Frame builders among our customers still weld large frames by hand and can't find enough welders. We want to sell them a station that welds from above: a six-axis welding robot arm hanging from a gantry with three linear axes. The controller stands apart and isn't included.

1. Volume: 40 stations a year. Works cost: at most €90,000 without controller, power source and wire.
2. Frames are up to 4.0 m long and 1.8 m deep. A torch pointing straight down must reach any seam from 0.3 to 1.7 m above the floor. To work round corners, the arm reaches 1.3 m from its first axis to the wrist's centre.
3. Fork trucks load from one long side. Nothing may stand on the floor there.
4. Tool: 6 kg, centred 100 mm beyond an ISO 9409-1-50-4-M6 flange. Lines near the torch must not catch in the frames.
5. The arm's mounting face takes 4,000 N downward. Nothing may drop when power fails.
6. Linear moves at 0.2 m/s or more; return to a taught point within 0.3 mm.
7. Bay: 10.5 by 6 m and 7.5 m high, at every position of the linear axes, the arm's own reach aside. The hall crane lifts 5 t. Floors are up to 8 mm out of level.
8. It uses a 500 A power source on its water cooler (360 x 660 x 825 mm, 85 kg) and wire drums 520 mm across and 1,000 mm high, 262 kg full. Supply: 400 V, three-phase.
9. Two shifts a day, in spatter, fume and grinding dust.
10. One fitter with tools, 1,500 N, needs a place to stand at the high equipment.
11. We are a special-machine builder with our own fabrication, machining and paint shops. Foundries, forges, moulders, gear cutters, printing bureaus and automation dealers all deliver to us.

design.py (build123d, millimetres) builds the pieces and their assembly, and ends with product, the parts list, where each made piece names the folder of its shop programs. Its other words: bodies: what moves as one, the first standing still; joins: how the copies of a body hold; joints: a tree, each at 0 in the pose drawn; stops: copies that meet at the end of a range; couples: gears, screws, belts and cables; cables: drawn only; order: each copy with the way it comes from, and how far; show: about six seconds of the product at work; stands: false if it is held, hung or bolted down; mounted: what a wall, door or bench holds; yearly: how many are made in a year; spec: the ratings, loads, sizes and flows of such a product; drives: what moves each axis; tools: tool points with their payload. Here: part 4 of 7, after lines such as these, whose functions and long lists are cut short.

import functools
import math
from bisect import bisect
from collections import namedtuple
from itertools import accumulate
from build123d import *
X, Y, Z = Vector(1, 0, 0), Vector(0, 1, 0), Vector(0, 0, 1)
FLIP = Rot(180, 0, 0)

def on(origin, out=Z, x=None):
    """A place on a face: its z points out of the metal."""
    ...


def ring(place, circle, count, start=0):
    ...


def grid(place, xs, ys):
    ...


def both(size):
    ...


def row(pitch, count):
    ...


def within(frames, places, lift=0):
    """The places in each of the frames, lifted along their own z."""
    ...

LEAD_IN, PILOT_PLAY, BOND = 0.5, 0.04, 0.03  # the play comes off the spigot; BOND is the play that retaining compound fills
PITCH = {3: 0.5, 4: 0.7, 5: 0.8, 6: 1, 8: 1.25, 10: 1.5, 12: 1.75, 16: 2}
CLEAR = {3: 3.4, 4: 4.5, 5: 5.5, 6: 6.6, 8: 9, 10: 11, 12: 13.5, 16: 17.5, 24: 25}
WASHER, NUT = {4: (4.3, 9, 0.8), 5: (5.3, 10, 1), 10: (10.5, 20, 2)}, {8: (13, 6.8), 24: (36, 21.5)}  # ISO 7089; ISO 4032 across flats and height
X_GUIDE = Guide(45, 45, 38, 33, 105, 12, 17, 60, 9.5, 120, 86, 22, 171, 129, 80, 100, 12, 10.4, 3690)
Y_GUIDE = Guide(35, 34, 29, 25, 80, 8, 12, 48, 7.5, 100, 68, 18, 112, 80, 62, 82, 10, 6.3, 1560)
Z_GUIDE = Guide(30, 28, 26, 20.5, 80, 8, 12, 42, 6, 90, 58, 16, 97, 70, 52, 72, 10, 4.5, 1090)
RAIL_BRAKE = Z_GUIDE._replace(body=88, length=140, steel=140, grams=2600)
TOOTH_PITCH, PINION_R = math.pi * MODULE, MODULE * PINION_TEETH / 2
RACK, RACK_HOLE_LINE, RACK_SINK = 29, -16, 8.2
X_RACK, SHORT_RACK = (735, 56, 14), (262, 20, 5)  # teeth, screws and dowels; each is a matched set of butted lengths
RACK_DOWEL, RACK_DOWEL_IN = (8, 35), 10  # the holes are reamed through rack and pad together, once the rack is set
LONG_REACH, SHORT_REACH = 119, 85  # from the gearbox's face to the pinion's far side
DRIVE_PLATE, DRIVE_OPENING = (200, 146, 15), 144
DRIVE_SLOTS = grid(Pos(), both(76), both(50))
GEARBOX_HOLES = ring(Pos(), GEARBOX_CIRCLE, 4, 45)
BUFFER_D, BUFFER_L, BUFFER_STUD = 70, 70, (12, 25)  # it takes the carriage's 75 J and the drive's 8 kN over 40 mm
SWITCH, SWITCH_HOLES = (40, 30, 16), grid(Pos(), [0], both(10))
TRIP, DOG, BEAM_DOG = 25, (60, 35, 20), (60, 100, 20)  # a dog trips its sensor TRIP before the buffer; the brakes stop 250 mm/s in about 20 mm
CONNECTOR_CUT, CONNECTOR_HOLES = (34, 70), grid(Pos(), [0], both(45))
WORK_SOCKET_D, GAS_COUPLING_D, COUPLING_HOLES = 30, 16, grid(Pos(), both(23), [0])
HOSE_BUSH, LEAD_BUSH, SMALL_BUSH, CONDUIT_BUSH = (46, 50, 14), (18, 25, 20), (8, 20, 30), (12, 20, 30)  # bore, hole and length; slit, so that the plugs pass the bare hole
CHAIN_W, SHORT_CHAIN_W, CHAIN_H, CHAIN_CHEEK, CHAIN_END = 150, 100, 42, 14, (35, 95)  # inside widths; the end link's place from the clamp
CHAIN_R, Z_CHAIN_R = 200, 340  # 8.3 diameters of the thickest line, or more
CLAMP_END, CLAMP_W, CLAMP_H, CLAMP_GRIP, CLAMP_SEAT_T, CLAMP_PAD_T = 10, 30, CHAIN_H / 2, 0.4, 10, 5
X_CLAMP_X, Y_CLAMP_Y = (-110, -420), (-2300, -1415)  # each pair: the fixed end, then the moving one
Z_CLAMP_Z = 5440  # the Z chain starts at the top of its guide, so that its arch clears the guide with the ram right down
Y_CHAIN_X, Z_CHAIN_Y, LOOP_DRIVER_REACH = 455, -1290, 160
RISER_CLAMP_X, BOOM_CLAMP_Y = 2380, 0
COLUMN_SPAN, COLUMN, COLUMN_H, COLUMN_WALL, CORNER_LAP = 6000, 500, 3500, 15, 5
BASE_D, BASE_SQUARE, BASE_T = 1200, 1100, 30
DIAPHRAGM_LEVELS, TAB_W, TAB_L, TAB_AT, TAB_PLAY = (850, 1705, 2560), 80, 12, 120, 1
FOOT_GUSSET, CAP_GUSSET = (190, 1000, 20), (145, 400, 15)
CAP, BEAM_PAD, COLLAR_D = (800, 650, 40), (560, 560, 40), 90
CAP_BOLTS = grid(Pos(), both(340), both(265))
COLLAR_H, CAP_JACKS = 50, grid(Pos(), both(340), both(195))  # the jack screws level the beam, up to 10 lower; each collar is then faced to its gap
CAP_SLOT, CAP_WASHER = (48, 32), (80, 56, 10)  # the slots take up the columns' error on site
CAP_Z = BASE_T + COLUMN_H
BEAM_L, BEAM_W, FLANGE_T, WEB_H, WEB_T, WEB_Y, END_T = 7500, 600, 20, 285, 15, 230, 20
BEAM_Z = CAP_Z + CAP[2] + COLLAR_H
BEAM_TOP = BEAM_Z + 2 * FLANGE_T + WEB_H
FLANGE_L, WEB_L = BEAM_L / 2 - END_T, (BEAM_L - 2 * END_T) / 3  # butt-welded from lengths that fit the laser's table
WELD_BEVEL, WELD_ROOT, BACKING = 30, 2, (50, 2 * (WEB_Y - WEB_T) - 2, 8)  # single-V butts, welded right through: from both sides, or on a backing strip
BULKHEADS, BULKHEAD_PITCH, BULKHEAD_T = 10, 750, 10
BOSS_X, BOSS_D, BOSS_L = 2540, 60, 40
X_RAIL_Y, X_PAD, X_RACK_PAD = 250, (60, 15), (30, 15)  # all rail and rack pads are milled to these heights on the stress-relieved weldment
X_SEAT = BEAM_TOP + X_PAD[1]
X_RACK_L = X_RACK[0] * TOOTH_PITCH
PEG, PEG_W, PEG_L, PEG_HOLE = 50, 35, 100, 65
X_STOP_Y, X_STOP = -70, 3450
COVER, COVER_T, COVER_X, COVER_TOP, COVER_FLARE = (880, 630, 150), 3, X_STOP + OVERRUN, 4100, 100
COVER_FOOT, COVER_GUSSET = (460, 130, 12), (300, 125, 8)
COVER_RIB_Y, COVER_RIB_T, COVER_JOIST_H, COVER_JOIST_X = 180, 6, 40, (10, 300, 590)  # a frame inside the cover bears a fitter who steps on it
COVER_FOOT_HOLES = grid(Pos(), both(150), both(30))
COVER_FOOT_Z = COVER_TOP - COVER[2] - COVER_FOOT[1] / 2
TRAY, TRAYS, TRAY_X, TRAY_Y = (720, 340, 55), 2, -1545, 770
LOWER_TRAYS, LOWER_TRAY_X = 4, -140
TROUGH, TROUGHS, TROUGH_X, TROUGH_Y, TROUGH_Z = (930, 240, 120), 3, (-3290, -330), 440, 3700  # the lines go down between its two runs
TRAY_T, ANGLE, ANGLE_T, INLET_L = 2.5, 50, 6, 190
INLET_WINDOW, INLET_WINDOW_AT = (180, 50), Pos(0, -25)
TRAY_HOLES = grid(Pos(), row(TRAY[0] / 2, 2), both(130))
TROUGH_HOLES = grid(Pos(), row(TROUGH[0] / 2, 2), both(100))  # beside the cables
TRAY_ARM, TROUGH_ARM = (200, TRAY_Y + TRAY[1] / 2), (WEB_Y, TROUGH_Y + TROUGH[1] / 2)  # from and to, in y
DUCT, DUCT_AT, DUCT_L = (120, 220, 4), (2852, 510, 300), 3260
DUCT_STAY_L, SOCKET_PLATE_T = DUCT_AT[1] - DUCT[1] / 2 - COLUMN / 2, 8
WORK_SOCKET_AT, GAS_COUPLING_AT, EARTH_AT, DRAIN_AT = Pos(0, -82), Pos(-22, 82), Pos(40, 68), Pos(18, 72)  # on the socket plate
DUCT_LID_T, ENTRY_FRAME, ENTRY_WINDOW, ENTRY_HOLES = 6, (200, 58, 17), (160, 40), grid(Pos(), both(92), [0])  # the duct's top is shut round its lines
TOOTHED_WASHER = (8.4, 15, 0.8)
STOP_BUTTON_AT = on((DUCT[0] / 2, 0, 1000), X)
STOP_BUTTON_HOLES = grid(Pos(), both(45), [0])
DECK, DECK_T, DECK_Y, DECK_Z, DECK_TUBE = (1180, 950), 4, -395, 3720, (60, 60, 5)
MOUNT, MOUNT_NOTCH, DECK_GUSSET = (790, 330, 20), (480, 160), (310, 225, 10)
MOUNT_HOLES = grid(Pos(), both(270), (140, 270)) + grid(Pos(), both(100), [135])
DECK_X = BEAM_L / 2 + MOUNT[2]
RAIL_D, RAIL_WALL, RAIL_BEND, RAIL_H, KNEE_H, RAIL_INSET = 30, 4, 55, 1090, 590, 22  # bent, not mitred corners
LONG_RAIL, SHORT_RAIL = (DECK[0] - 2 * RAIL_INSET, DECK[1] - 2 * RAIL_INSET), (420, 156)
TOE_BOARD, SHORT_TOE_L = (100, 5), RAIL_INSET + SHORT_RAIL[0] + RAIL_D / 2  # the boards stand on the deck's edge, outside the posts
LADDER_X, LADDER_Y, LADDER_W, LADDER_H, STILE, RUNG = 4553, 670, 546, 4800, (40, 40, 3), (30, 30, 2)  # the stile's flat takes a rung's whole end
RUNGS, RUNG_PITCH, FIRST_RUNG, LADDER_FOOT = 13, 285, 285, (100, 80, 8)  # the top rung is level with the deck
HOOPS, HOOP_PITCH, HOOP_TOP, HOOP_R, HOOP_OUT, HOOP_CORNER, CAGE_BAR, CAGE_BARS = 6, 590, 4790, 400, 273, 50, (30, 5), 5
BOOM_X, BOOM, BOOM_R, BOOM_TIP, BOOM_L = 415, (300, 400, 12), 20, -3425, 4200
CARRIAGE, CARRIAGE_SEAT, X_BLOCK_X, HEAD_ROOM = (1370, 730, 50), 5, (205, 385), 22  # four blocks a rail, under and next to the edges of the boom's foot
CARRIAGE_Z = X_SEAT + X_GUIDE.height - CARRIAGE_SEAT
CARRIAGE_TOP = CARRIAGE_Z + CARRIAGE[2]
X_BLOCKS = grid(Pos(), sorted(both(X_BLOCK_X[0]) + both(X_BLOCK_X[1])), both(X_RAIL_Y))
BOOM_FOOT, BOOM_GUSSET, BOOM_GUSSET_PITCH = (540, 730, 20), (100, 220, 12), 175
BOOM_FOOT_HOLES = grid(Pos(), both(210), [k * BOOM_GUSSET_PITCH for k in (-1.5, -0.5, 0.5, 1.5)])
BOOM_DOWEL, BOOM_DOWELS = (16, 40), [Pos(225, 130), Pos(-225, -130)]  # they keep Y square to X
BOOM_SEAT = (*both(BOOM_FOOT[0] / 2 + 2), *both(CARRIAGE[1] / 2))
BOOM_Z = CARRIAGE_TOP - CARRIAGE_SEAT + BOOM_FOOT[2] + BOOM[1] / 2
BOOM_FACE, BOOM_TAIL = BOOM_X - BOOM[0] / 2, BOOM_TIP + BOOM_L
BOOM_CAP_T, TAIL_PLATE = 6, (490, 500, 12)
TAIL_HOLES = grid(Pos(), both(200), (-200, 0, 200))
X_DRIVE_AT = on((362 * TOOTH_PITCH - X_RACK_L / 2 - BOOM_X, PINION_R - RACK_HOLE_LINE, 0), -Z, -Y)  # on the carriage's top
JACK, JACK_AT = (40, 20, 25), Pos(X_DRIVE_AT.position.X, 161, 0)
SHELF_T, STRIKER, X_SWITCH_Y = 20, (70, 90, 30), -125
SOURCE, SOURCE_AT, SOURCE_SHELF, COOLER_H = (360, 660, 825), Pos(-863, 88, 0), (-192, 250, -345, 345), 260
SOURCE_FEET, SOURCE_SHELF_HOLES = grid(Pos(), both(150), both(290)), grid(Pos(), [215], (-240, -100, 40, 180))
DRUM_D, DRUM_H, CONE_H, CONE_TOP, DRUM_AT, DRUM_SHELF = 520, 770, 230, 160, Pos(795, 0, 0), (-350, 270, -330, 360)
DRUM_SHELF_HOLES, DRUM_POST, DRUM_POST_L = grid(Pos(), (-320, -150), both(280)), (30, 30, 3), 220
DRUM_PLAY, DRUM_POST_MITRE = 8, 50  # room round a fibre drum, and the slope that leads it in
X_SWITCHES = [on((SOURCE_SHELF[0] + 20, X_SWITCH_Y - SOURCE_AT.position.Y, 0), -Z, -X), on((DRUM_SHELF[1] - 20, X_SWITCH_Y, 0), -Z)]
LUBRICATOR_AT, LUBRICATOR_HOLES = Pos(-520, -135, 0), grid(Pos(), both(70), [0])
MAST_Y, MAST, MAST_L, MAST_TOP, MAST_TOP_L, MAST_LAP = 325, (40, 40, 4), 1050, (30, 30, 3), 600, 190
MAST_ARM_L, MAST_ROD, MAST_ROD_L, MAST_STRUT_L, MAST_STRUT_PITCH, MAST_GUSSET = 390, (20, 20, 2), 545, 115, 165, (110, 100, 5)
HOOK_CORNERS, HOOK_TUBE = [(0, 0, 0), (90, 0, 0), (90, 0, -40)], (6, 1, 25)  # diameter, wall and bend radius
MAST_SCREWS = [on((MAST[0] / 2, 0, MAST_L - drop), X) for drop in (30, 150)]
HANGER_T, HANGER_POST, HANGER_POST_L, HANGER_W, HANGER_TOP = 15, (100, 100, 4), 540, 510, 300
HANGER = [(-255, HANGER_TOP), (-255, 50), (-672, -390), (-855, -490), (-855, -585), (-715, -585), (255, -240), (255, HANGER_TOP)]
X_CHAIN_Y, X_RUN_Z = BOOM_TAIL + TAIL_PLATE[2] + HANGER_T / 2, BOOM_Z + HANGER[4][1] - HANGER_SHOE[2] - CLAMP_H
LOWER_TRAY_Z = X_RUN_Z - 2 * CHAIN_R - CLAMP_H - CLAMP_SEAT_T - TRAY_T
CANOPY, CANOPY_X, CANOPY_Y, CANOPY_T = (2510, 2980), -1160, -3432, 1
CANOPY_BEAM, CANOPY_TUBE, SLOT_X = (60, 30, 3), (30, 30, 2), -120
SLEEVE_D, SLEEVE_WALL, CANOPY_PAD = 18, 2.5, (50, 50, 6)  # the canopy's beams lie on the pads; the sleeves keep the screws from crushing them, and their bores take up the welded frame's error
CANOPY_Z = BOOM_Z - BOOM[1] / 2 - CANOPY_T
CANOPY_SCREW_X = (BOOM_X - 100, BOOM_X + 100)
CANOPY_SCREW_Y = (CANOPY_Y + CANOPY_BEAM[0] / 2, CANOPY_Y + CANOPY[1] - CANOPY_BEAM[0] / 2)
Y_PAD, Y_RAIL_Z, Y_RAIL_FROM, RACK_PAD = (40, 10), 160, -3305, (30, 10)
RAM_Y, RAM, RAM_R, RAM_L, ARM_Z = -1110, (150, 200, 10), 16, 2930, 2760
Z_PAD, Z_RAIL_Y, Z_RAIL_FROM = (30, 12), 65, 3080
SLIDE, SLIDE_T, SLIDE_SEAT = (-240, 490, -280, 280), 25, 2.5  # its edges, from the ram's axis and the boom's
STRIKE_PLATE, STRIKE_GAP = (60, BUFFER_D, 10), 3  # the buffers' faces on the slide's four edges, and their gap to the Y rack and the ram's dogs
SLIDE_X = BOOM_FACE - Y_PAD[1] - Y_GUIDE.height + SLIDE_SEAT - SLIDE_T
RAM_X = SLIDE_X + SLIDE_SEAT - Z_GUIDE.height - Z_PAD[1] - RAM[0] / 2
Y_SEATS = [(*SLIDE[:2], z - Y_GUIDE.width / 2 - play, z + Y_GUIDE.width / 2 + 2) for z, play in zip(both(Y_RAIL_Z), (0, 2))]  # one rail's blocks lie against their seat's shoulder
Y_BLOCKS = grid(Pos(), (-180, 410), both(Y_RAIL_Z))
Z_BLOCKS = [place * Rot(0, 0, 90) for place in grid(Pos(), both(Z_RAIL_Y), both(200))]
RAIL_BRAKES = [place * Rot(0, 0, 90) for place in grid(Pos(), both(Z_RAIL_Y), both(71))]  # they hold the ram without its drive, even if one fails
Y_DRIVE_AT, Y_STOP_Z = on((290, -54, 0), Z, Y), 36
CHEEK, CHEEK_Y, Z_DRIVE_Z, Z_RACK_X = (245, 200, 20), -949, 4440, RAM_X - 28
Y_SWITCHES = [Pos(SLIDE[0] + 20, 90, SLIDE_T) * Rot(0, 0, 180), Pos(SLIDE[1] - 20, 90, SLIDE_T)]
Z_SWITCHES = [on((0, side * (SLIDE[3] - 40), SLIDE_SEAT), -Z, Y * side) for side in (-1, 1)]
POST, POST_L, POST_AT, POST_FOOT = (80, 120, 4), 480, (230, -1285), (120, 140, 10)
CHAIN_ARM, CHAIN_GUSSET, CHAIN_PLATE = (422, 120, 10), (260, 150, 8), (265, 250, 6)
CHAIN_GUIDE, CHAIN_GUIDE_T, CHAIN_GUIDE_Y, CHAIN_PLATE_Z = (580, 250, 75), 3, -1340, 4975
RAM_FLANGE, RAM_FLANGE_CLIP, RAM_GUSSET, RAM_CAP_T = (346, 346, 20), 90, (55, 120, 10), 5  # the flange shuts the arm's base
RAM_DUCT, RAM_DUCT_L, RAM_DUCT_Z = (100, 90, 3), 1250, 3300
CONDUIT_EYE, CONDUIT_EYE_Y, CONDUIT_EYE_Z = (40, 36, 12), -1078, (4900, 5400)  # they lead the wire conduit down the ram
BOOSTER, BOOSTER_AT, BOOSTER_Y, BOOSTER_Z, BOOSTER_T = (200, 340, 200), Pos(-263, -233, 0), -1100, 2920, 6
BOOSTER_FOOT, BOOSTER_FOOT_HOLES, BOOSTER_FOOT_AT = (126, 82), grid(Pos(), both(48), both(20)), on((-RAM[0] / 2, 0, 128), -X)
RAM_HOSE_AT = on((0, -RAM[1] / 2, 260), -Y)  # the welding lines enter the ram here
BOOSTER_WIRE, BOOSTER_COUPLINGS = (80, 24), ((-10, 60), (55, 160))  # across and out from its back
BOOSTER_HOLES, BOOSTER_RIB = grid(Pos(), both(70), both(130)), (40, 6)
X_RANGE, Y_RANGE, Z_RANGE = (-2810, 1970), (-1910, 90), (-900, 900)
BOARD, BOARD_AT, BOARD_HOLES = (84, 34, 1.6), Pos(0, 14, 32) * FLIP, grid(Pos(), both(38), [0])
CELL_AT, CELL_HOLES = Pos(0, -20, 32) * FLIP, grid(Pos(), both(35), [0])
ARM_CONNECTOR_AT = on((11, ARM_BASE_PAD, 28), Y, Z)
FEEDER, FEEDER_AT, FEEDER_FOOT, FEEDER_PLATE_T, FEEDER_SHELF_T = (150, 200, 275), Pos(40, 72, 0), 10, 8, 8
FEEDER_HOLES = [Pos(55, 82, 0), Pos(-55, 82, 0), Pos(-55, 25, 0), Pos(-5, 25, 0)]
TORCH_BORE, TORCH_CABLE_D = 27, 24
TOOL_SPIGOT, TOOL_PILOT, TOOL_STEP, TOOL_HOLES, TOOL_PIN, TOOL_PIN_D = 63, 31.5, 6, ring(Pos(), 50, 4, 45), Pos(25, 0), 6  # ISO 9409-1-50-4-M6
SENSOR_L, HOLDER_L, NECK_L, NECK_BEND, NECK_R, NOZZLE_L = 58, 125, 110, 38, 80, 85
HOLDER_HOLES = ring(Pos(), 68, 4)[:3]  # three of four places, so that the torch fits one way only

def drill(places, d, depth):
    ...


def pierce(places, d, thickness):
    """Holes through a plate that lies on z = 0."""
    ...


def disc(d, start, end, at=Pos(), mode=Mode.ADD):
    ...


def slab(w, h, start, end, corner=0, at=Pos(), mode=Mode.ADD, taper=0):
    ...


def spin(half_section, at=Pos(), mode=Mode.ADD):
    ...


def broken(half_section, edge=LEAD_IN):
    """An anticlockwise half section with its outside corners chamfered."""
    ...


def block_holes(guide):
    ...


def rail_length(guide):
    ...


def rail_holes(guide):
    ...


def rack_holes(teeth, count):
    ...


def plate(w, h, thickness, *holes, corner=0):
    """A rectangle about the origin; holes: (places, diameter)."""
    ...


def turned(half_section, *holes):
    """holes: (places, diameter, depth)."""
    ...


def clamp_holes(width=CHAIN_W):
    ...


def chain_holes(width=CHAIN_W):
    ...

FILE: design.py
def make_stop_button():
    with BuildPart() as part:
        slab(104, 72, 0, 6, 6)
        slab(72, 72, 6, 60, 6)
        spin([(0, 60), (12, 60), (12, 76), (20, 76), (20, 86), (14, 92), (0, 92)])
        disc(18, -22, 0)  # its cable gland
        pierce(STOP_BUTTON_HOLES, CLEAR[4], 6)
    return part.part


def make_lubricator():
    with BuildPart() as part:
        slab(160, 100, 0, 8, 6)
        slab(115, 100, 8, 70, 10)
        disc(36, 70, 80)
        pierce(LUBRICATOR_HOLES, CLEAR[6], 8)
    return part.part


def make_power_source():
    w, d, h = SOURCE
    front, side = on((0, -d / 2, 0), -Y), on((-w / 2, 0, 0), -X, -Y)
    with BuildPart() as part:
        for foot in SOURCE_FEET:
            slab(56, 70, 0, 30, 8, foot)
        slab(w, d, 30, COOLER_H, 8)  # water cooler
        slab(w - 24, d - 40, COOLER_H, COOLER_H + 14)
        slab(w, d, COOLER_H + 14, h, 6)
        for vent in grid(side * Pos(0, 150), [k * 110 + x for k in range(-2, 3) for x in both(17)], (-40, 0, 40)) + grid(side * Pos(-245, 580), [0], (-60, -20, 20, 60)):
            slab(26, 24, -10, 0, at=vent, mode=Mode.SUBTRACT)
        for vent in grid(front * Pos(-150, 140), row(50, 6), (-40, 0, 40)):
            slab(38, 26, -12, 0, at=vent, mode=Mode.SUBTRACT)
        for knob in (Pos(-130, 730), Pos(-150, 560), Pos(125, 780), Pos(135, 705)):
            disc(30, 0, 16, front * knob)
        for head in grid(side, (-300, 0, 300), (COOLER_H + 45, h - 30)):  # the side panel's screws
            disc(10, 0, 3, head)
        drill(within([FLIP], SOURCE_FEET), 12, 22)
    return part.part


def make_wire_drum():
    with BuildPart() as part:
        spin([(0, 0), (DRUM_D / 2, 0), (DRUM_D / 2, DRUM_H), (CONE_TOP / 2, DRUM_H + CONE_H), (0, DRUM_H + CONE_H)])
    return part.part


def make_booster():
    with BuildPart() as part:
        slab(*BOOSTER[:2], 0, BOOSTER[2])
        fillet(part.edges(), 5)
        for x, z in BOOSTER_COUPLINGS:  # current, gas, water and control are coupled here, in and out
            disc(54, 0, 16, on((x, BOOSTER[1] / 2, z), Y))
        disc(20, *both(BOOSTER[1] / 2 + 16), on((BOOSTER_WIRE[0], 0, BOOSTER_WIRE[1]), Y))  # the wire runs straight through
        drill(within([FLIP], BOOSTER_HOLES), 6, 12)
    return part.part


def make_wire_feeder():
    with BuildPart() as part:
        slab(*FEEDER[:2], FEEDER_FOOT, FEEDER_FOOT + FEEDER[2], 5)
        for foot in FEEDER_HOLES:
            disc(18, 0, FEEDER_FOOT, foot)
        disc(34, -30, FEEDER_FOOT, FEEDER_AT.inverse())  # the torch cable's socket
        disc(20, 0, 16, FEEDER_AT.inverse() * Pos(0, 0, FEEDER_FOOT + FEEDER[2]))  # the wire's inlet
        for z in row(FEEDER[2] / 6, 6):  # the screws of the door's hinge
            disc(9, 0, 2.5, on((FEEDER[0] / 2, 16 - FEEDER[1] / 2, FEEDER_FOOT + z), X))
        slab(60, 22, 0, 6, 3, on((FEEDER[0] / 2, -30, 160), X))  # the door's latch
        drill([hole * FLIP for hole in FEEDER_HOLES], 6, 14)
    return part.part


def make_collision_sensor():
    spigot = (TOOL_PILOT - PILOT_PLAY) / 2
    with BuildPart() as part:
        spin(broken([(TORCH_BORE / 2, -5), (spigot, -5), (spigot, 0), (40, 0), (40, SENSOR_L), (TORCH_BORE / 2, SENSOR_L)]))
        disc(TOOL_PIN_D - 0.02, -6, 0, TOOL_PIN)
        drill(within([Pos(0, 0, SENSOR_L)], TOOL_HOLES), 11, SENSOR_L - 8)
        pierce(TOOL_HOLES, CLEAR[6], 8)
        drill(within([Pos(0, 0, SENSOR_L)], HOLDER_HOLES), 4, 12)
        drill([Pos(0, 0, SENSOR_L)], TOOL_PILOT, 5)
    return part.part


def make_torch_holder():
    spigot = (TOOL_PILOT - PILOT_PLAY) / 2
    return turned([(0, -4), (spigot, -4), (spigot, 0), (43, 0), (43, 24), (33, 30), (33, 56), (24, 60), (24, 84), (27, 84), (27, 102), (13, HOLDER_L), (0, HOLDER_L)],
                  (within([Pos(0, 0, 60)], HOLDER_HOLES), 8, 48), (within([Pos(0, 0, 12)], HOLDER_HOLES), 4.1, 12))


def make_torch_neck():
    with BuildPart() as part:
        with BuildLine(Plane.XZ) as path:
            straight = Line((0, 0), (0, NECK_L))
            bend = JernArc(straight @ 1, straight % 1, NECK_R, -NECK_BEND)
            Line(bend @ 1, bend @ 1 + (bend % 1) * 35)
        with BuildSketch():
            Circle(8.5)
        sweep(path=path.line)
    return part.part


def make_gas_nozzle():
    with BuildPart() as part:
        spin([(0, 0), (12.5, 0), (12.5, NOZZLE_L - 30), (9.5, NOZZLE_L), (8, NOZZLE_L), (10, NOZZLE_L - 35), (4, NOZZLE_L - 35), (3, NOZZLE_L - 2), (0, NOZZLE_L - 2)])
    return part.part


def make_battery_board():
    return plate(*BOARD, (BOARD_HOLES, 3.2))


def make_battery():
    with BuildPart() as part:
        slab(78, 18, 0, 2, 3)
        slab(58, 18, 2, 18, 3)
        pierce(CELL_HOLES, 3.2, 2)
    return part.part


# ======== Parts list: every piece with its places and its body

COLUMN_GREY, GREY, YELLOW, BLACK, BLUE, ORANGE, RED = (f"#{colour} paint" for colour in ("58585c", "a4a4aa", "bebe14", "2a2a2c", "6e8eb8", "cc6c08", "a01c1c"))
STEEL, STRONG_STEEL, IRON, CAST_ALU, ALU = "mild steel S235", "structural steel S355", "cast iron", "aluminium A356", "aluminium 6061-T6"
PIECES, PLACES, BODIES = {}, {}, {"frame": []}


def names(name, only=None):
    return [f"{name}-{k}" for k in only or range(1, len(PLACES[name]) + 1)]


def listed(name, moves_with, places, entry):
    PIECES[name], PLACES[name] = entry, places if isinstance(places, list) else [places]
    owners = moves_with if isinstance(moves_with, list) else [moves_with]
    for k, copy in enumerate(names(name)):
        BODIES.setdefault(owners[k * len(owners) // len(PLACES[name])], []).append(copy)


def made(name, moves_with, places, finish=GREY, material=STEEL):
    listed(name, moves_with, places, {"folder": name.lower().replace(" ", "_"), "material": material, "finish": finish})


def bought(name, moves_with, places, sold_as, finish=None, grams=None, threads=None, material="steel", **more):
    unit = {"finish": finish, "material": material, "grams": grams, **({"threads": threads} if threads else {})} if finish else {}
    listed(name, moves_with, places, {"bought": sold_as, **unit, **more})


def screws(name, moves_with, places, d, length):
    """Class 10.9 or better; like the set screws, each is locked with medium threadlocker."""
    bought(name, moves_with, places, f"ISO4762 M{d}x{length}")


def slot_screws(name, moves_with, places, d, length):
    bought(f"{name} washer", moves_with, places, f"ISO7089 M{d}")
    screws(f"{name} screw", moves_with, within(places, [Pos()], WASHER[d][2]), d, length)


def dowels(name, moves_with, places, size):
    bought(name, moves_with, places, "ISO2338 {}x{}".format(*size))


def bush(name, moves_with, place, size):
    bought(name, moves_with, place, "slit rubber cable bush {} x {} x {}".format(*size), "black rubber", 6, material="rubber")


def tapped(places, d, depth, male=False):
    return [{"male": male, "d": d, "pitch": PITCH[d], "from": list(place.position), "to": list((place * Pos(0, 0, -depth)).position)} for place in places]


def rib(corner, foot, up, thickness):
    """The place of a gusset, centred on its thickness."""
    return on(corner, foot.cross(up), foot) * Pos(0, 0, -thickness / 2)


# Columns and beam
COLUMNS, QUARTERS, ENDS = grid(Pos(), both(COLUMN_SPAN / 2), [0]), ring(Pos(), 0, 4), ring(Pos(), 0, 2)
BEAM_END = on((BEAM_L / 2, 0, BEAM_Z), X)
made("Base plate", "frame", COLUMNS, COLUMN_GREY)
made("Column wall", "frame", within(within(COLUMNS, QUARTERS), [on((0, COLUMN_WALL - COLUMN / 2, BASE_T), -Y)]), COLUMN_GREY)
made("Column diaphragm", "frame", within(COLUMNS, [Pos(0, 0, BASE_T + z) for z in DIAPHRAGM_LEVELS]), COLUMN_GREY)
made("Foot gusset", "frame", within(within(COLUMNS, QUARTERS), [rib((0, -COLUMN / 2, BASE_T), -Y, Z, FOOT_GUSSET[2])]), COLUMN_GREY)
made("Cap gusset", "frame", within(within(COLUMNS, ENDS), [rib((COLUMN / 2, y, CAP_Z), X, -Z, CAP_GUSSET[2]) for y in both(TAB_AT)]), COLUMN_GREY)
made("Cap plate", "frame", within(COLUMNS, [Pos(0, 0, CAP_Z)]))
made("Levelling collar", "frame", within(COLUMNS, CAP_BOLTS, CAP_Z + CAP[2]), "zinc steel")
bought("Levelling screw", "frame", within(within(COLUMNS, CAP_JACKS, BEAM_Z - 100), [FLIP]), "ISO4017 M16x100")
made("Cap washer", "frame", within(COLUMNS, CAP_BOLTS, BEAM_Z + FLANGE_T))
bought("Cap bolt", "frame", within(PLACES["Cap washer"], [Pos()], CAP_WASHER[2]), "ISO4017 M24x150")
bought("Cap nut", "frame", within(COLUMNS, CAP_BOLTS, CAP_Z - NUT[24][1]), "ISO4032 M24")
made("Beam pad", "frame", within(COLUMNS[::-1], [Pos(0, 0, BEAM_Z - BEAM_PAD[2])]))
made("Bottom flange", "frame", within(ENDS, [Pos(0, 0, BEAM_Z)]))
made("Top flange", "frame", within(ENDS, [Pos(0, 0, BEAM_TOP - FLANGE_T)]))
made("Backing strip", "frame", Pos(0, 0, BEAM_TOP - FLANGE_T - BACKING[2]))
WEB_Z = BEAM_Z + FLANGE_T + WEB_H / 2
made("Beam web", "frame", [on((x, side * WEB_Y, WEB_Z), Y * -side) for x in (WEB_L, 0, -WEB_L) for side in (-1, 1)])
made("Beam diaphragm", "frame", [on((BULKHEADS * BULKHEAD_PITCH / 2 - x - BULKHEAD_T / 2, 0, WEB_Z), X) for x in row(BULKHEAD_PITCH, BULKHEADS)])
made("Beam end plate", "frame", within(ENDS, [BEAM_END], -END_T))
made("Lifting boss", "frame", [on((x, side * WEB_Y, WEB_Z), Y * side) for x in (BOSS_X, -BOSS_X) for side in (-1, 1)])

COVER_Z = COVER_TOP - COVER[2]
made("End cover", "frame", within(ENDS, [Pos(COVER_X, 0, COVER_TOP) * FLIP]), BLACK)
made("Cover end", "frame", [on((side * (COVER_X + COVER[0] + COVER_T / 2) - COVER_T / 2, 0, COVER_Z), X) for side in (1, -1)], BLACK)
made("Cover floor", "frame", within(ENDS, [Pos(BEAM_L / 2, 0, COVER_Z)]), BLACK)
made("Cover foot", "frame", within(ENDS, [on((BEAM_L / 2, 0, COVER_FOOT_Z), X)]), BLACK)
made("Cover gusset", "frame", within(ENDS, [rib((BEAM_L / 2 + COVER_FOOT[2], y, COVER_Z), X, -Z, COVER_GUSSET[2]) for y in both(COVER_RIB_Y)]), BLACK)
made("Cover rib", "frame", within(ENDS, [rib((COVER_X, y, COVER_Z + COVER_T), X, Z, COVER_RIB_T) for y in both(COVER_RIB_Y)]), BLACK)
made("Cover joist", "frame", within(ENDS, [on((COVER_X + x, 0, COVER_TOP - COVER_T - COVER_JOIST_H / 2), X) for x in COVER_JOIST_X]), BLACK)
screws("End cover screw", "frame", within(PLACES["Cover foot"], COVER_FOOT_HOLES, COVER_FOOT[2]), 10, 30)

# Cable ways
made("Tray", "frame", [Pos(x + k * TRAY[0], TRAY_Y, z) for x, z, count in ((TRAY_X, BEAM_Z, TRAYS), (LOWER_TRAY_X, LOWER_TRAY_Z, LOWER_TRAYS)) for k in range(count)], YELLOW)
made("Tray end", "frame", [on((x, TRAY_Y, BEAM_Z + TRAY_T - TRAY[2] / 2), out) for x, out in ((TRAY_X, -X), (TRAY_X + TRAYS * TRAY[0], X))], YELLOW)
made("Trough", "frame", [Pos(x + k * TROUGH[0], TROUGH_Y, TROUGH_Z) for x in TROUGH_X for k in range(TROUGHS)])
made("Trough inlet", "frame", PLACES["Trough"][-1] * Pos(TROUGH[0], 0), YELLOW)
made("Inlet end", "frame", PLACES["Trough inlet"][0] * on((INLET_L, 0, TROUGH[2] / 2), X), YELLOW)
bought("Edge guard", "frame", PLACES["Inlet end"][0] * INLET_WINDOW_AT, "rubber grommet strip for 2.5 mm sheet", "black rubber", 18, material="rubber")
for way, holes, span in (("Tray", TRAY_HOLES, TRAY_ARM), ("Trough", TROUGH_HOLES, TROUGH_ARM)):
    made(f"{way} arm", "frame", [on((hole.position.X - ANGLE / 2, span[0], hole.position.Z), Y) for hole in within(PLACES[way], holes[::2])])
    screws(f"{way} screw", "frame", within(PLACES[way], holes, TRAY_T), 6, 10)
made("Tray hanger", "frame", [Pos(arm.position) for arm in PLACES["Tray arm"][2 * TRAYS:]])
DUCT_FOOT = Pos(*DUCT_AT)
made("Riser duct", "frame", DUCT_FOOT, YELLOW)
made("Duct lid", "frame", DUCT_FOOT * on((0, 0, DUCT_L), Z, Y), YELLOW)
bought("Entry frame", "frame", PLACES["Duct lid"][0] * Pos(0, 0, DUCT_LID_T), "split cable entry frame with eight gripping grommets, IP54", "black plastic", 200, material="PA6")
screws("Entry frame screw", "frame", within(PLACES["Entry frame"], ENTRY_HOLES, ENTRY_FRAME[2]), 5, 25)
made("Duct stay", "frame", [on((DUCT_AT[0], COLUMN / 2, z), Y) for z in (700, 3000)], YELLOW)
made("Socket plate", "frame", DUCT_FOOT * FLIP, YELLOW)
bought("Emergency stop", "frame", DUCT_FOOT * STOP_BUTTON_AT, "emergency stop station with cable gland, two NC contacts, 24 V 2 A", "yellow plastic", 250, material="PC")
screws("Emergency stop screw", "frame", within(PLACES["Emergency stop"], STOP_BUTTON_HOLES, 6), 4, 10)
SOCKET_FACE = DUCT_FOOT * FLIP * Pos(0, 0, SOCKET_PLATE_T)
bought("Work lead socket", "frame", SOCKET_FACE * WORK_SOCKET_AT, "insulated welding panel socket 70-95, 500 A", "black plastic", 280, material="brass")
bought("Gas coupling", "frame", SOCKET_FACE * GAS_COUPLING_AT, "flanged quick coupling for shielding gas, 6 mm hose, 20 bar", "brass", 160, material="brass")
screws("Coupling screw", "frame", within(PLACES["Work lead socket"] + PLACES["Gas coupling"], COUPLING_HOLES, 8), 4, 12)
bought("Earth washer", "frame", SOCKET_FACE * EARTH_AT, "serrated contact washer DIN 6798 A 8.4", "zinc steel", 0.7)
bought("Earth lug", "frame", SOCKET_FACE * EARTH_AT * Pos(0, 0, TOOTHED_WASHER[2]) * Rot(0, 0, 90), "tubular cable lug for 16 mm2 earth wire, M8", "tin", 4.5, material="copper, tinned")
bought("Earth screw", "frame", PLACES["Earth lug"][0] * Pos(0, 0, 2), "ISO4762 M8x12")  # set dry, without threadlocker

# Platform and ladder
DECK_AT, JOIST_Z = Pos(DECK_X, DECK_Y, DECK_Z), -DECK_T - DECK_TUBE[1] / 2
RAIL_AT, SHORT_RAIL_AT = DECK_AT * Pos(RAIL_INSET, RAIL_INSET), DECK_AT * Pos(RAIL_INSET + SHORT_RAIL[0], DECK[1] - RAIL_INSET) * Rot(0, 0, 180)
STILES = grid(Pos(LADDER_X, LADDER_Y), both(LADDER_W / 2), [0])
made("Platform mount", "frame", BEAM_END, YELLOW)
screws("Platform screw", "frame", within([BEAM_END], MOUNT_HOLES, MOUNT[2]), 16, 40)
made("Platform bearer", "frame", [DECK_AT * on((0, y, JOIST_Z), X) for y in (DECK_TUBE[0] / 2, DECK[1] - DECK_TUBE[0] / 2)], YELLOW)
made("Platform joist", "frame", [DECK_AT * on((x, DECK_TUBE[0], JOIST_Z), Y) for x in (DECK_TUBE[0] / 2, DECK[0] / 2, DECK[0] - DECK_TUBE[0] / 2)], YELLOW)
made("Platform deck", "frame", DECK_AT * Pos(0, 0, -DECK_T), YELLOW)
made("Front toe board", "frame", DECK_AT * on((0, TOE_BOARD[1], 0), -Y), YELLOW)
made("Side toe board", "frame", DECK_AT * on((DECK[0] - TOE_BOARD[1], TOE_BOARD[1], 0), X), YELLOW)
made("Short toe board", "frame", DECK_AT * on((SHORT_TOE_L, DECK[1] - TOE_BOARD[1], 0), Y, -X), YELLOW)
made("End toe board", "frame", DECK_AT * on((TOE_BOARD[1], DECK[1] - TOE_BOARD[1], 0), -X, -Y), YELLOW)
made("Platform gusset", "frame", [rib((DECK_X, y, DECK_Z), X, Z, DECK_GUSSET[2]) for y in both(310)], YELLOW)
made("Hand rail", "frame", RAIL_AT, YELLOW, STRONG_STEEL)
made("Knee rail", "frame", RAIL_AT * Pos(0, 0, KNEE_H), YELLOW, STRONG_STEEL)
made("Short hand rail", "frame", SHORT_RAIL_AT, YELLOW, STRONG_STEEL)
made("Short knee rail", "frame", SHORT_RAIL_AT * Pos(0, 0, KNEE_H), YELLOW, STRONG_STEEL)
CORNER_IN = RAIL_BEND * (1 - math.sqrt(0.5))
made("Lower post", "frame", RAIL_AT * Pos(LONG_RAIL[0] - CORNER_IN, CORNER_IN), YELLOW, STRONG_STEEL)
made("Upper post", "frame", PLACES["Lower post"][0] * Pos(0, 0, KNEE_H + RAIL_D / 2), YELLOW, STRONG_STEEL)
made("Ladder foot", "frame", STILES, YELLOW)
made("Ladder stile", "frame", within(STILES, [Pos(0, 0, LADDER_FOOT[2])]), YELLOW)
made("Ladder rung", "frame", [STILES[0] * on((STILE[0] / 2, 0, FIRST_RUNG + k * RUNG_PITCH), X) for k in range(RUNGS)], YELLOW)
made("Ladder stay", "frame", within(STILES, [on((0, -STILE[1] / 2, DECK_Z + JOIST_Z), -Y)]), YELLOW)
made("Cage hoop", "frame", [Pos(LADDER_X, LADDER_Y, HOOP_TOP - k * HOOP_PITCH) for k in range(HOOPS)], YELLOW)
BAR_CIRCLE = math.sqrt((2 * HOOP_R - CAGE_BAR[1]) ** 2 - CAGE_BAR[0] ** 2) - CAGE_BAR[1]
made("Cage bar", "frame", ring(PLACES["Cage hoop"][-1] * Pos(0, HOOP_OUT, -CAGE_BAR[0] / 2), BAR_CIRCLE, 8)[:CAGE_BARS], YELLOW)

# Carriage and what rides on it
CARRIAGE_AT = Pos(BOOM_X, 0, CARRIAGE_TOP)
SHELVES = within([CARRIAGE_AT], [SOURCE_AT, DRUM_AT])
MAST_AT = SHELVES[1] * Pos(0, MAST_Y, SHELF_T)
MAST_HEAD = MAST_AT * Pos(MAST_TOP[0] / 2 + MAST[2] - MAST[0] / 2, 0, MAST_L - MAST_LAP + MAST_TOP_L)
made("Carriage plate", "carriage", Pos(BOOM_X, 0, CARRIAGE_Z))
made("Jack block", "carriage", CARRIAGE_AT * JACK_AT)
bought("Jack screw", "carriage", CARRIAGE_AT * on((JACK_AT.position.X, X_DRIVE_AT.position.Y + DRIVE_PLATE[0] / 2 + 35, 10), Y), "ISO4017 M8x35")
bought("Jack nut", "carriage", CARRIAGE_AT * JACK_AT * on((0, JACK[1] / 2, 10), Y), "ISO4032 M8")
made("Source shelf", "carriage", SHELVES[0])
made("Drum shelf", "carriage", SHELVES[1])
screws("Shelf screw", "carriage", within(SHELVES[:1], SOURCE_SHELF_HOLES, SHELF_T) + within(SHELVES[1:], DRUM_SHELF_HOLES, SHELF_T), 12, 35)
made("Striker", "carriage", [on((side * X_STOP - travel, X_STOP_Y, CARRIAGE_TOP - STRIKER[1] / 2), X * -side) for side, travel in zip((-1, 1), X_RANGE)])
bought("Power source", "carriage", SHELVES[0] * Pos(0, 0, SHELF_T), "MIG/MAG power source 500 A, 400 V, on its water cooler", GREY, 85000, tapped(within([FLIP], SOURCE_FEET), 12, 22))
screws("Power source screw", "carriage", within([SHELVES[0] * FLIP], SOURCE_FEET), 12, 35)
bought("Wire drum", "carriage", SHELVES[1] * Pos(0, 0, SHELF_T), "drum of 250 kg welding wire with its hood", "#9c8c6c paint", 262000)
made("Drum post", "carriage", ring(SHELVES[1] * Pos(0, 0, SHELF_T), DRUM_D + DRUM_POST[0] + 2 * DRUM_PLAY, 3, 30), COLUMN_GREY)
bought("Lubricator", "carriage", CARRIAGE_AT * LUBRICATOR_AT, "central lubricator with its own battery, 400 cm3", COLUMN_GREY, 1500)
screws("Lubricator screw", "carriage", within(PLACES["Lubricator"], LUBRICATOR_HOLES, 8), 6, 20)
made("Mast", "carriage", MAST_AT)
made("Mast top", "carriage", MAST_HEAD * Pos(0, 0, -MAST_TOP_L))
bought("Mast nut", "carriage", within([MAST_AT], MAST_SCREWS), "ISO4032 M8")
screws("Mast screw", "carriage", within([MAST_AT], MAST_SCREWS, 16 + MAST_TOP[0] + MAST[2] - MAST[0]), 8, 16)
made("Mast arm", "carriage", MAST_HEAD * on((0, 35, MAST_TOP[1] / 2), -Y))
made("Mast strut", "carriage", grid(MAST_HEAD * Pos(0, 0, MAST_TOP[1]), [0], (0, -MAST_STRUT_PITCH)) + [MAST_HEAD * Pos(0, -MAST_STRUT_PITCH) * FLIP])
made("Mast rod", "carriage", MAST_HEAD * on((0, 15, MAST_TOP[1] + MAST_STRUT_L + MAST_ROD[1] / 2), -Y))
made("Conduit hook", "carriage", within(PLACES["Mast rod"], [on((0, (MAST_ROD[1] + HOOK_TUBE[0]) / 2, MAST_ROD_L - 20), Y, Z), on((10, -(MAST_ROD[1] + HOOK_TUBE[0]) / 2, MAST_ROD_L - 125), Y, -X)]))
made("Mast gusset", "carriage", MAST_HEAD * rib((0, -MAST_TOP[1] / 2, 0), -Y, -Z, MAST_GUSSET[2]))

# Boom, hanger and canopy
BOOM_AT, TAIL_AT = on((BOOM_X, BOOM_TIP, BOOM_Z), Y, -X), on((BOOM_X, BOOM_TAIL + TAIL_PLATE[2], BOOM_Z), -Y)
HANGER_BACK = Pos(BOOM_X, TAIL_AT.position.Y + HANGER_T + HANGER_POST[1] / 2, BOOM_Z + HANGER_TOP)
made("Boom", "carriage", BOOM_AT)
BOOM_FOOT_AT = CARRIAGE_AT * Pos(0, 0, -CARRIAGE_SEAT)
made("Boom foot", "carriage", BOOM_FOOT_AT)

dowels("Boom dowel", "carriage", within([BOOM_FOOT_AT], BOOM_DOWELS, -BOOM_DOWEL[1] / 2), BOOM_DOWEL)
screws("Boom screw", "carriage", within([BOOM_FOOT_AT], BOOM_FOOT_HOLES, BOOM_FOOT[2]), 16, 50)
made("Boom gusset", "carriage", [BOOM_FOOT_AT * rib((side * BOOM[0] / 2, k * BOOM_GUSSET_PITCH, BOOM_FOOT[2]), X * side, Z, BOOM_GUSSET[2]) for side in (-1, 1) for k in range(-2, 3)])
made("Boom cap", "carriage", BOOM_AT * FLIP)
made("Boom tail plate", "carriage", TAIL_AT)
made("Hanger plate", "carriage", TAIL_AT * Pos(0, 0, -HANGER_T), YELLOW)
made("Hanger post", "carriage", grid(HANGER_BACK * FLIP, both((HANGER_W - HANGER_POST[0]) / 2), [0]), YELLOW)
made("Hanger bar", "carriage", HANGER_BACK * on((HANGER_POST[0] - HANGER_W / 2, 0, -HANGER_POST[0] / 2), X), YELLOW)
made("Hanger shoe", "carriage", on((BOOM_X + (HANGER[4][0] + HANGER[5][0]) / 2, TAIL_AT.position.Y + HANGER_T / 2, BOOM_Z + HANGER[4][1]), -Z), YELLOW)
screws("Hanger screw", "carriage", within([TAIL_AT], TAIL_HOLES, TAIL_PLATE[2]), 12, 25)
FRAME_Z = CANOPY_Z - CANOPY_TUBE[1] / 2
RAFTER_X = (CANOPY_X + 15, (CANOPY_X + SLOT_X) / 2, SLOT_X - 15, BOOM_FACE + 15, *[BOOM_FACE + k * (CANOPY_X + CANOPY[0] - BOOM_FACE) / 3 for k in (1, 2)], CANOPY_X + CANOPY[0] - 15)
made("Canopy beam", "carriage", [on((CANOPY_X, y, FRAME_Z), X) for y in CANOPY_SCREW_Y], BLUE, STRONG_STEEL)
made("Canopy rafter", "carriage", [on((x, CANOPY_Y + CANOPY_BEAM[0], FRAME_Z), Y) for x in RAFTER_X], BLUE)
made("Canopy left sheet", "carriage", Pos(CANOPY_X, CANOPY_Y, CANOPY_Z), BLUE)
made("Canopy right sheet", "carriage", Pos(CANOPY_X, CANOPY_Y, CANOPY_Z), BLUE)
made("Canopy pad", "carriage", [on((x, y, CANOPY_Z - CANOPY_TUBE[1]), -Z) for x in CANOPY_SCREW_X for y in CANOPY_SCREW_Y], BLUE)
screws("Canopy screw", "carriage", within(PLACES["Canopy pad"], [Pos()], CANOPY_PAD[2]), 8, 50)
made("Canopy sleeve", "carriage", within(PLACES["Canopy pad"], [FLIP]), BLUE)

# Y slide and ram
SLIDE_AT, CHEEK_AT = on((SLIDE_X, RAM_Y, BOOM_Z), X), on((Z_RACK_X + PINION_R, CHEEK_Y + CHEEK[2], Z_DRIVE_Z), -Y, -X)
POST_TOP = Pos(*POST_AT, BOOM_Z + SLIDE[3] + POST_FOOT[2] + POST_L)
GUIDE_X = POST_AT[0] - POST[0] / 2 + CHAIN_ARM[0] + CHAIN_GUIDE_T
RAM_AT, BOOSTER_PLATE_AT = Pos(RAM_X, RAM_Y, ARM_Z), on((RAM_X - RAM[0] / 2, BOOSTER_Y + BOOSTER_T, BOOSTER_Z), -Y)
ARM = RAM_AT * Rot(0, 180, 0)
made("Slide plate", "slide", SLIDE_AT)
made("Slide cheek", "slide", CHEEK_AT)
Y_STRIKE_X, Z_STRIKE_X = BOOM_FACE - RACK_PAD[1] - RACK - STRIKE_GAP - STRIKE_PLATE[0] / 2, RAM_X + RAM[0] / 2 + DOG[1] + STRIKE_GAP + STRIKE_PLATE[0] / 2
made("Strike plate", "slide", [on((Y_STRIKE_X, RAM_Y + edge, BOOM_Z + Y_STOP_Z), Y * side) for side, edge in zip((-1, 1), SLIDE[:2])]
     + [on((Z_STRIKE_X, RAM_Y, BOOM_Z + side * SLIDE[3]), Z * side) for side in (1, -1)])
made("Post foot", "slide", Pos(*POST_AT, BOOM_Z + SLIDE[3]))
made("Chain post", "slide", POST_TOP * Pos(0, 0, -POST_L))
made("Chain arm", "slide", POST_TOP * Pos((CHAIN_ARM[0] - POST[0]) / 2, 0))
made("Chain gusset", "slide", POST_TOP * rib((POST[0] / 2, 10 - POST[1] / 2, 0), X, -Z, CHAIN_GUSSET[2]))
made("Chain plate", "slide", Pos(GUIDE_X + 5 - CHAIN_PLATE[0] / 2, POST_AT[1] + 10 - (POST[1] + CHAIN_GUSSET[2] + CHAIN_PLATE[1]) / 2, CHAIN_PLATE_Z))
made("Chain guide", "slide", on((GUIDE_X, CHAIN_GUIDE_Y, CHAIN_PLATE_Z + CHAIN_PLATE[2]), -X, Z))
made("Ram", "ram", RAM_AT * Pos(0, 0, RAM_FLANGE[2]))
made("Ram flange", "ram", RAM_AT)
made("Ram cap", "ram", RAM_AT * Pos(0, 0, RAM_FLANGE[2] + RAM_L))
made("Ram gusset", "ram", [RAM_AT * rib((side * RAM[0] / 2, y, RAM_FLANGE[2]), X * side, Z, RAM_GUSSET[2]) for side in (-1, 1) for y in both(72)])
made("Ram duct", "ram", on((RAM_X - RAM[0] / 2 - RAM_DUCT[1], RAM_Y, RAM_DUCT_Z), Z, -Y), YELLOW)
made("Booster foot", "ram", RAM_AT * BOOSTER_FOOT_AT)
screws("Booster foot screw", "ram", within(PLACES["Booster foot"], BOOSTER_FOOT_HOLES, BOOSTER_T), 8, 16)
made("Booster plate", "ram", BOOSTER_PLATE_AT)
made("Booster rib", "ram", Pos(RAM_X - RAM[0] / 2, BOOSTER_Y, BOOSTER_Z))
bought("Booster feeder", "ram", BOOSTER_PLATE_AT * BOOSTER_AT * Pos(0, 0, BOOSTER_T), "booster wire feeder, 42 V 60 W", RED, 7000, tapped(within([FLIP], BOOSTER_HOLES), 6, 12))
screws("Booster screw", "ram", within([BOOSTER_PLATE_AT * BOOSTER_AT * FLIP], BOOSTER_HOLES), 6, 16)
bought("Trunk connector", ["frame", "frame", "ram"], within(PLACES["Socket plate"], grid(Pos(), both(30), [0]), SOCKET_PLATE_T) + [ARM * ARM_CONNECTOR_AT],
       "keyed heavy-duty modular connector with its plug, 690 V 70 A", GREY, 600, material="aluminium")
screws("Connector screw", ["frame", "frame", "ram"], within(PLACES["Trunk connector"], CONNECTOR_HOLES, 8), 4, 12)
bush("Hose bush", "ram", RAM_AT * RAM_HOSE_AT * Pos(0, 0, -(HOSE_BUSH[2] + RAM[2]) / 2), HOSE_BUSH)
made("Conduit eye", "ram", [Pos(RAM_X - (RAM[0] + CONDUIT_EYE[0]) / 2, CONDUIT_EYE_Y, z) for z in CONDUIT_EYE_Z])
bush("Conduit bush", "ram", within(PLACES["Conduit eye"], [Pos()], (CONDUIT_EYE[2] - CONDUIT_BUSH[2]) / 2), CONDUIT_BUSH)

# Energy chains and cable clamps; each frame lies on the face that the clamp is screwed to, x across the lanes
CLAMPS = [on((RISER_CLAMP_X, TROUGH_Y, TROUGH_Z + TRAY_T + CLAMP_SEAT_T), Z, Y),
          on((X_CLAMP_X[0], X_CHAIN_Y, X_RUN_Z - 2 * CHAIN_R - CLAMP_H), Z, Y), on((X_CLAMP_X[1], X_CHAIN_Y, X_RUN_Z + CLAMP_H), -Z, Y)]
BOOM_CLAMPS = [*[on((Y_CHAIN_X, y, BOOM_Z + BOOM[1] / 2 + CLAMP_SEAT_T)) for y in (BOOM_CLAMP_Y, Y_CLAMP_Y[0])], on((Y_CHAIN_X, Y_CLAMP_Y[1], CHAIN_PLATE_Z - CLAMP_SEAT_T), -Z)]
SHORT_CLAMPS = [on((GUIDE_X + CLAMP_SEAT_T, Z_CHAIN_Y, Z_CLAMP_Z), X, -Y), on((RAM_X - RAM[0] / 2 - CLAMP_SEAT_T, Z_CHAIN_Y, Z_CLAMP_Z), -X, -Y)]
CLAMP_KINDS = [("Cable clamp", ["frame", "frame", "carriage"], CLAMPS, CHAIN_W), ("Boom cable clamp", ["carriage", "carriage", "slide"], BOOM_CLAMPS, CHAIN_W), ("Short cable clamp", ["slide", "ram"], SHORT_CLAMPS, SHORT_CHAIN_W)]
for axis, radius, length, (name, owners, frames, width) in zip("XYZ", (CHAIN_R, CHAIN_R, Z_CHAIN_R), (3800, 1700, 2000), CLAMP_KINDS):
    made(name, owners, within(frames, [Pos(), Pos(0, 0, CHAIN_H) * FLIP]), "#a4a4aa plastic", "PA12")
    screws(f"{name} screw", owners, within(frames, clamp_holes(width), CHAIN_H + CLAMP_PAD_T), 6, 55)
    bought(f"{axis} chain", owners[-2:], [frames[-2] * Rot(0, 0, 180), frames[-1]],
           f"end link of a self-supporting energy chain, inside 28 x {width}, R {radius}, {length} long", "black plastic", 140, material="PA6-GF30")
    screws(f"{axis} chain screw", owners[-2:], within(PLACES[f"{axis} chain"], chain_holes(width), CHAIN_H), 6, 50)
made("Clamp pad", [owner for kind in CLAMP_KINDS for owner in kind[1]], [screw * Pos(0, 0, -CLAMP_PAD_T) for kind in CLAMP_KINDS for screw in PLACES[f"{kind[0]} screw"]], "zinc steel")
made("Clamp seat", ["frame", "carriage"], within([CLAMPS[0], BOOM_CLAMPS[0]], [Pos()], -CLAMP_SEAT_T))
made("Chain seat", ["frame", "carriage", "slide"], within(PLACES["X chain"][:1] + PLACES["Y chain"], [Pos()], -CLAMP_SEAT_T))
made("Short chain seat", "slide", PLACES["Z chain"][0] * Pos(0, 0, -CLAMP_SEAT_T))
made("Loop driver", "ram", PLACES["Z chain"][1] * Pos(0, 0, -CLAMP_SEAT_T))

# Guides, racks and stops of the three linear axes.
Track = namedtuple("Track", "name guide rails_on blocks_on rails blocks lengths pad rack_at rack grip screw finish")
Y_PINION_AT = (SLIDE_AT * Y_DRIVE_AT).position
TRACKS = [
    Track("X", X_GUIDE, "frame", "carriage", grid(Pos(-rail_length(X_GUIDE) / 2, 0, X_SEAT), [0], both(X_RAIL_Y)), within([Pos(BOOM_X, 0, X_SEAT)], X_BLOCKS), 2, X_PAD[1],
          Pos(-X_RACK_L / 2, -RACK_HOLE_LINE, X_SEAT), X_RACK, CARRIAGE[2] - CARRIAGE_SEAT, 60, ("ground steel", "#46527c plastic")),
    Track("Y", Y_GUIDE, "carriage", "slide", [on((BOOM_FACE - Y_PAD[1], Y_RAIL_FROM, BOOM_Z + z), -X) for z in both(Y_RAIL_Z)], [block * FLIP for block in within([SLIDE_AT], Y_BLOCKS, SLIDE_T - SLIDE_SEAT + Y_GUIDE.height)], 1, Y_PAD[1],
          on((BOOM_FACE - RACK_PAD[1], Y_PINION_AT.Y - 226 * TOOTH_PITCH, Y_PINION_AT.Z + PINION_R), -X), SHORT_RACK, SLIDE_T - SLIDE_SEAT, 40, ("ground steel", "ground steel")),
    Track("Z", Z_GUIDE, "ram", "slide", [on((SLIDE_X + SLIDE_SEAT - Z_GUIDE.height, RAM_Y + y, Z_RAIL_FROM), X, Z) for y in both(Z_RAIL_Y)], within([SLIDE_AT], Z_BLOCKS, SLIDE_SEAT - Z_GUIDE.height), 1, Z_PAD[1],
          on((Z_RACK_X, RAM_Y + RAM[1] / 2 + RACK_PAD[1], Z_DRIVE_Z - 128 * TOOTH_PITCH), Y, Z), SHORT_RACK, SLIDE_T - SLIDE_SEAT, 35, ("#bebe14 plastic", "#bebe14 plastic")),
]
for t in TRACKS:
    g, length, rack_l = t.guide, rail_length(t.guide) // t.lengths, t.rack[0] * TOOTH_PITCH
    sold_as, rails = f"linear ball guideway {g.size}, rails {length} long, with preloaded flanged blocks", within(t.rails, [Pos(k * length, 0) for k in range(t.lengths)])
    made(f"{t.name} rail pad", t.rails_on, within(rails, [Pos(0, 0, -t.pad)]))
    if g is Y_GUIDE:
        bought("Upper Y rail", t.rails_on, rails.pop(), sold_as, "#b06a34 plastic", round(g.kg_m * length), material="bearing steel")
    bought(f"{t.name} rail", t.rails_on, rails, sold_as, t.finish[0], round(g.kg_m * length), material="bearing steel")
    screws(f"{t.name} rail screw", t.rails_on, within(t.rails, rail_holes(g), g.rail_h - g.sink), g.screw, 35 if g.screw == 12 else 25)
    bought(f"{t.name} block", t.blocks_on, t.blocks, sold_as, "ground steel", g.grams, tapped(within([Pos(0, 0, g.height)], block_holes(g)), g.thread, g.flange), "bearing steel")
    screws(f"{t.name} block screw", t.blocks_on, within(t.blocks, block_holes(g), g.height + t.grip), g.thread, t.screw)
    bought(f"{t.name} rack", t.rails_on, t.rack_at, f"toothed rack, module 3, {t.rack[0]} teeth in matched lengths, hardened and ground", t.finish[1], round(5.8 * rack_l))
    screws(f"{t.name} rack screw", t.rails_on, within([t.rack_at], rack_holes(*t.rack[:2]), RACK - RACK_SINK), 8, 30)
    dowels(f"{t.name} rack dowel", t.rails_on, within([t.rack_at], rack_holes(*t.rack[::2]), -RACK_DOWEL_IN), RACK_DOWEL)
PLACES["X block screw"] = [screw * Pos(0, 0, -CARRIAGE_SEAT * (abs(screw.position.X - BOOM_X) < BOOM_SEAT[1])) for screw in PLACES["X block screw"]]  # half of these heads lie in the boom's seat
PLACES["Z block screw"] = [screw * Pos(0, 0, -SLIDE_SEAT * (abs(screw.position.Z - BOOM_Z) < Y_SEATS[1][3])) for screw in PLACES["Z block screw"]]  # half of these heads lie in the Y blocks' seats
bought("Rail brake", "slide", within([SLIDE_AT], RAIL_BRAKES, SLIDE_SEAT - Z_GUIDE.height), "spring-applied rail brake for guideway 30, holds 3300 N, released by 24 V 1 A", "ground steel", RAIL_BRAKE.grams,
       tapped(within([Pos(0, 0, Z_GUIDE.height)], block_holes(Z_GUIDE)), Z_GUIDE.thread, Z_GUIDE.flange))
screws("Rail brake screw", "slide", within(PLACES["Rail brake"], block_holes(Z_GUIDE), Z_GUIDE.height + SLIDE_T - SLIDE_SEAT), 10, 35)
made("X rack pad", "frame", within(ENDS, [Pos(0, 0, BEAM_TOP)]))
made("Rack pad", ["carriage", "ram"], [t.rack_at * Pos(0, RACK_HOLE_LINE, -RACK_PAD[1]) for t in TRACKS[1:]])
PEG_OFF = BUFFER_L + PEG / 2
SLIDE_PEG_OFF = PEG_OFF + STRIKE_PLATE[2]
made("Stop peg", ["frame", "carriage", "ram"], [on((side * (X_STOP + PEG_OFF), X_STOP_Y, BEAM_TOP), Z, X * -side) for side in (-1, 1)]
     + [on((BOOM_FACE, RAM_Y + edge + travel + side * SLIDE_PEG_OFF, BOOM_Z + Y_STOP_Z), -X, Y * -side) for side, edge, travel in zip((-1, 1), SLIDE[:2], Y_RANGE)]
     + [on((RAM_X + RAM[0] / 2, RAM_Y, BOOM_Z + side * (SLIDE[3] + SLIDE_PEG_OFF) - travel), X, Z * -side) for side, travel in zip((1, -1), Z_RANGE)])
bought("Buffer", ["frame", "carriage", "ram"], within(PLACES["Stop peg"], [on((PEG / 2, 0, PEG_HOLE), X)]), "cellular polyurethane buffer 70 x 70 with M12 stud, 450 J", "black rubber", 250, tapped([Pos()], *BUFFER_STUD, True), "rubber")
bought("Limit switch", ["carriage", "slide", "slide"], [shelf * place for shelf, place in zip(SHELVES, X_SWITCHES)] + within([SLIDE_AT], Y_SWITCHES + Z_SWITCHES),
       "inductive overtravel sensor, NC, 24 V, range 10 mm", "black plastic", 60, tapped(within([FLIP], SWITCH_HOLES), 4, 12), "PBT")
SWITCH_GRIPS = 2 * [SHELF_T] + 2 * [SLIDE_T] + 2 * [SLIDE_T - SLIDE_SEAT]
screws("Limit switch screw", ["carriage", "slide", "slide"], [hole for switch, grip in zip(PLACES["Limit switch"], SWITCH_GRIPS) for hole in within([switch * FLIP], SWITCH_HOLES, grip)], 4, 30)
DOG_AT = [switch.position + way * (travel + side * (DOG[0] / 2 - TRIP))
          for switch, way, travel, side in zip(PLACES["Limit switch"], (X, X, Y, Y, Z, Z), X_RANGE + Y_RANGE + Z_RANGE, 3 * (-1, 1))]
made("Beam dog", "frame", [rib((at.X, at.Y, BEAM_TOP + BEAM_DOG[1] / 2), X, Z, BEAM_DOG[2]) for at in DOG_AT[:2]])
made("Sensor dog", ["carriage", "ram"], [rib((BOOM_FACE - DOG[1] / 2, at.Y, at.Z), Y, -X, DOG[2]) for at in DOG_AT[2:4]]
     + [rib((RAM_X + (RAM[0] + DOG[1]) / 2, at.Y, at.Z), Z, X, DOG[2]) for at in DOG_AT[4:]])

# The three rack drives; each frame lies on the gearbox's face, z toward the pinion, x toward the rack
DRIVES = within([CARRIAGE_AT * X_DRIVE_AT, SLIDE_AT * Y_DRIVE_AT, CHEEK_AT], [Pos(0, 0, -DRIVE_PLATE[2])])
DRIVE_BODIES, REACHES, PINIONS = ["carriage", "slide", "slide"], (LONG_REACH, SHORT_REACH, SHORT_REACH), [f"{axis} pinion" for axis in "XYZ"]
made("Drive plate", DRIVE_BODIES, DRIVES, "zinc steel")
slot_screws("Drive plate", DRIVE_BODIES, within(within(DRIVES, [FLIP]), DRIVE_SLOTS), 10, 30)
screws("Gearbox screw", DRIVE_BODIES, within(DRIVES, GEARBOX_HOLES, DRIVE_PLATE[2]), 10, 30)
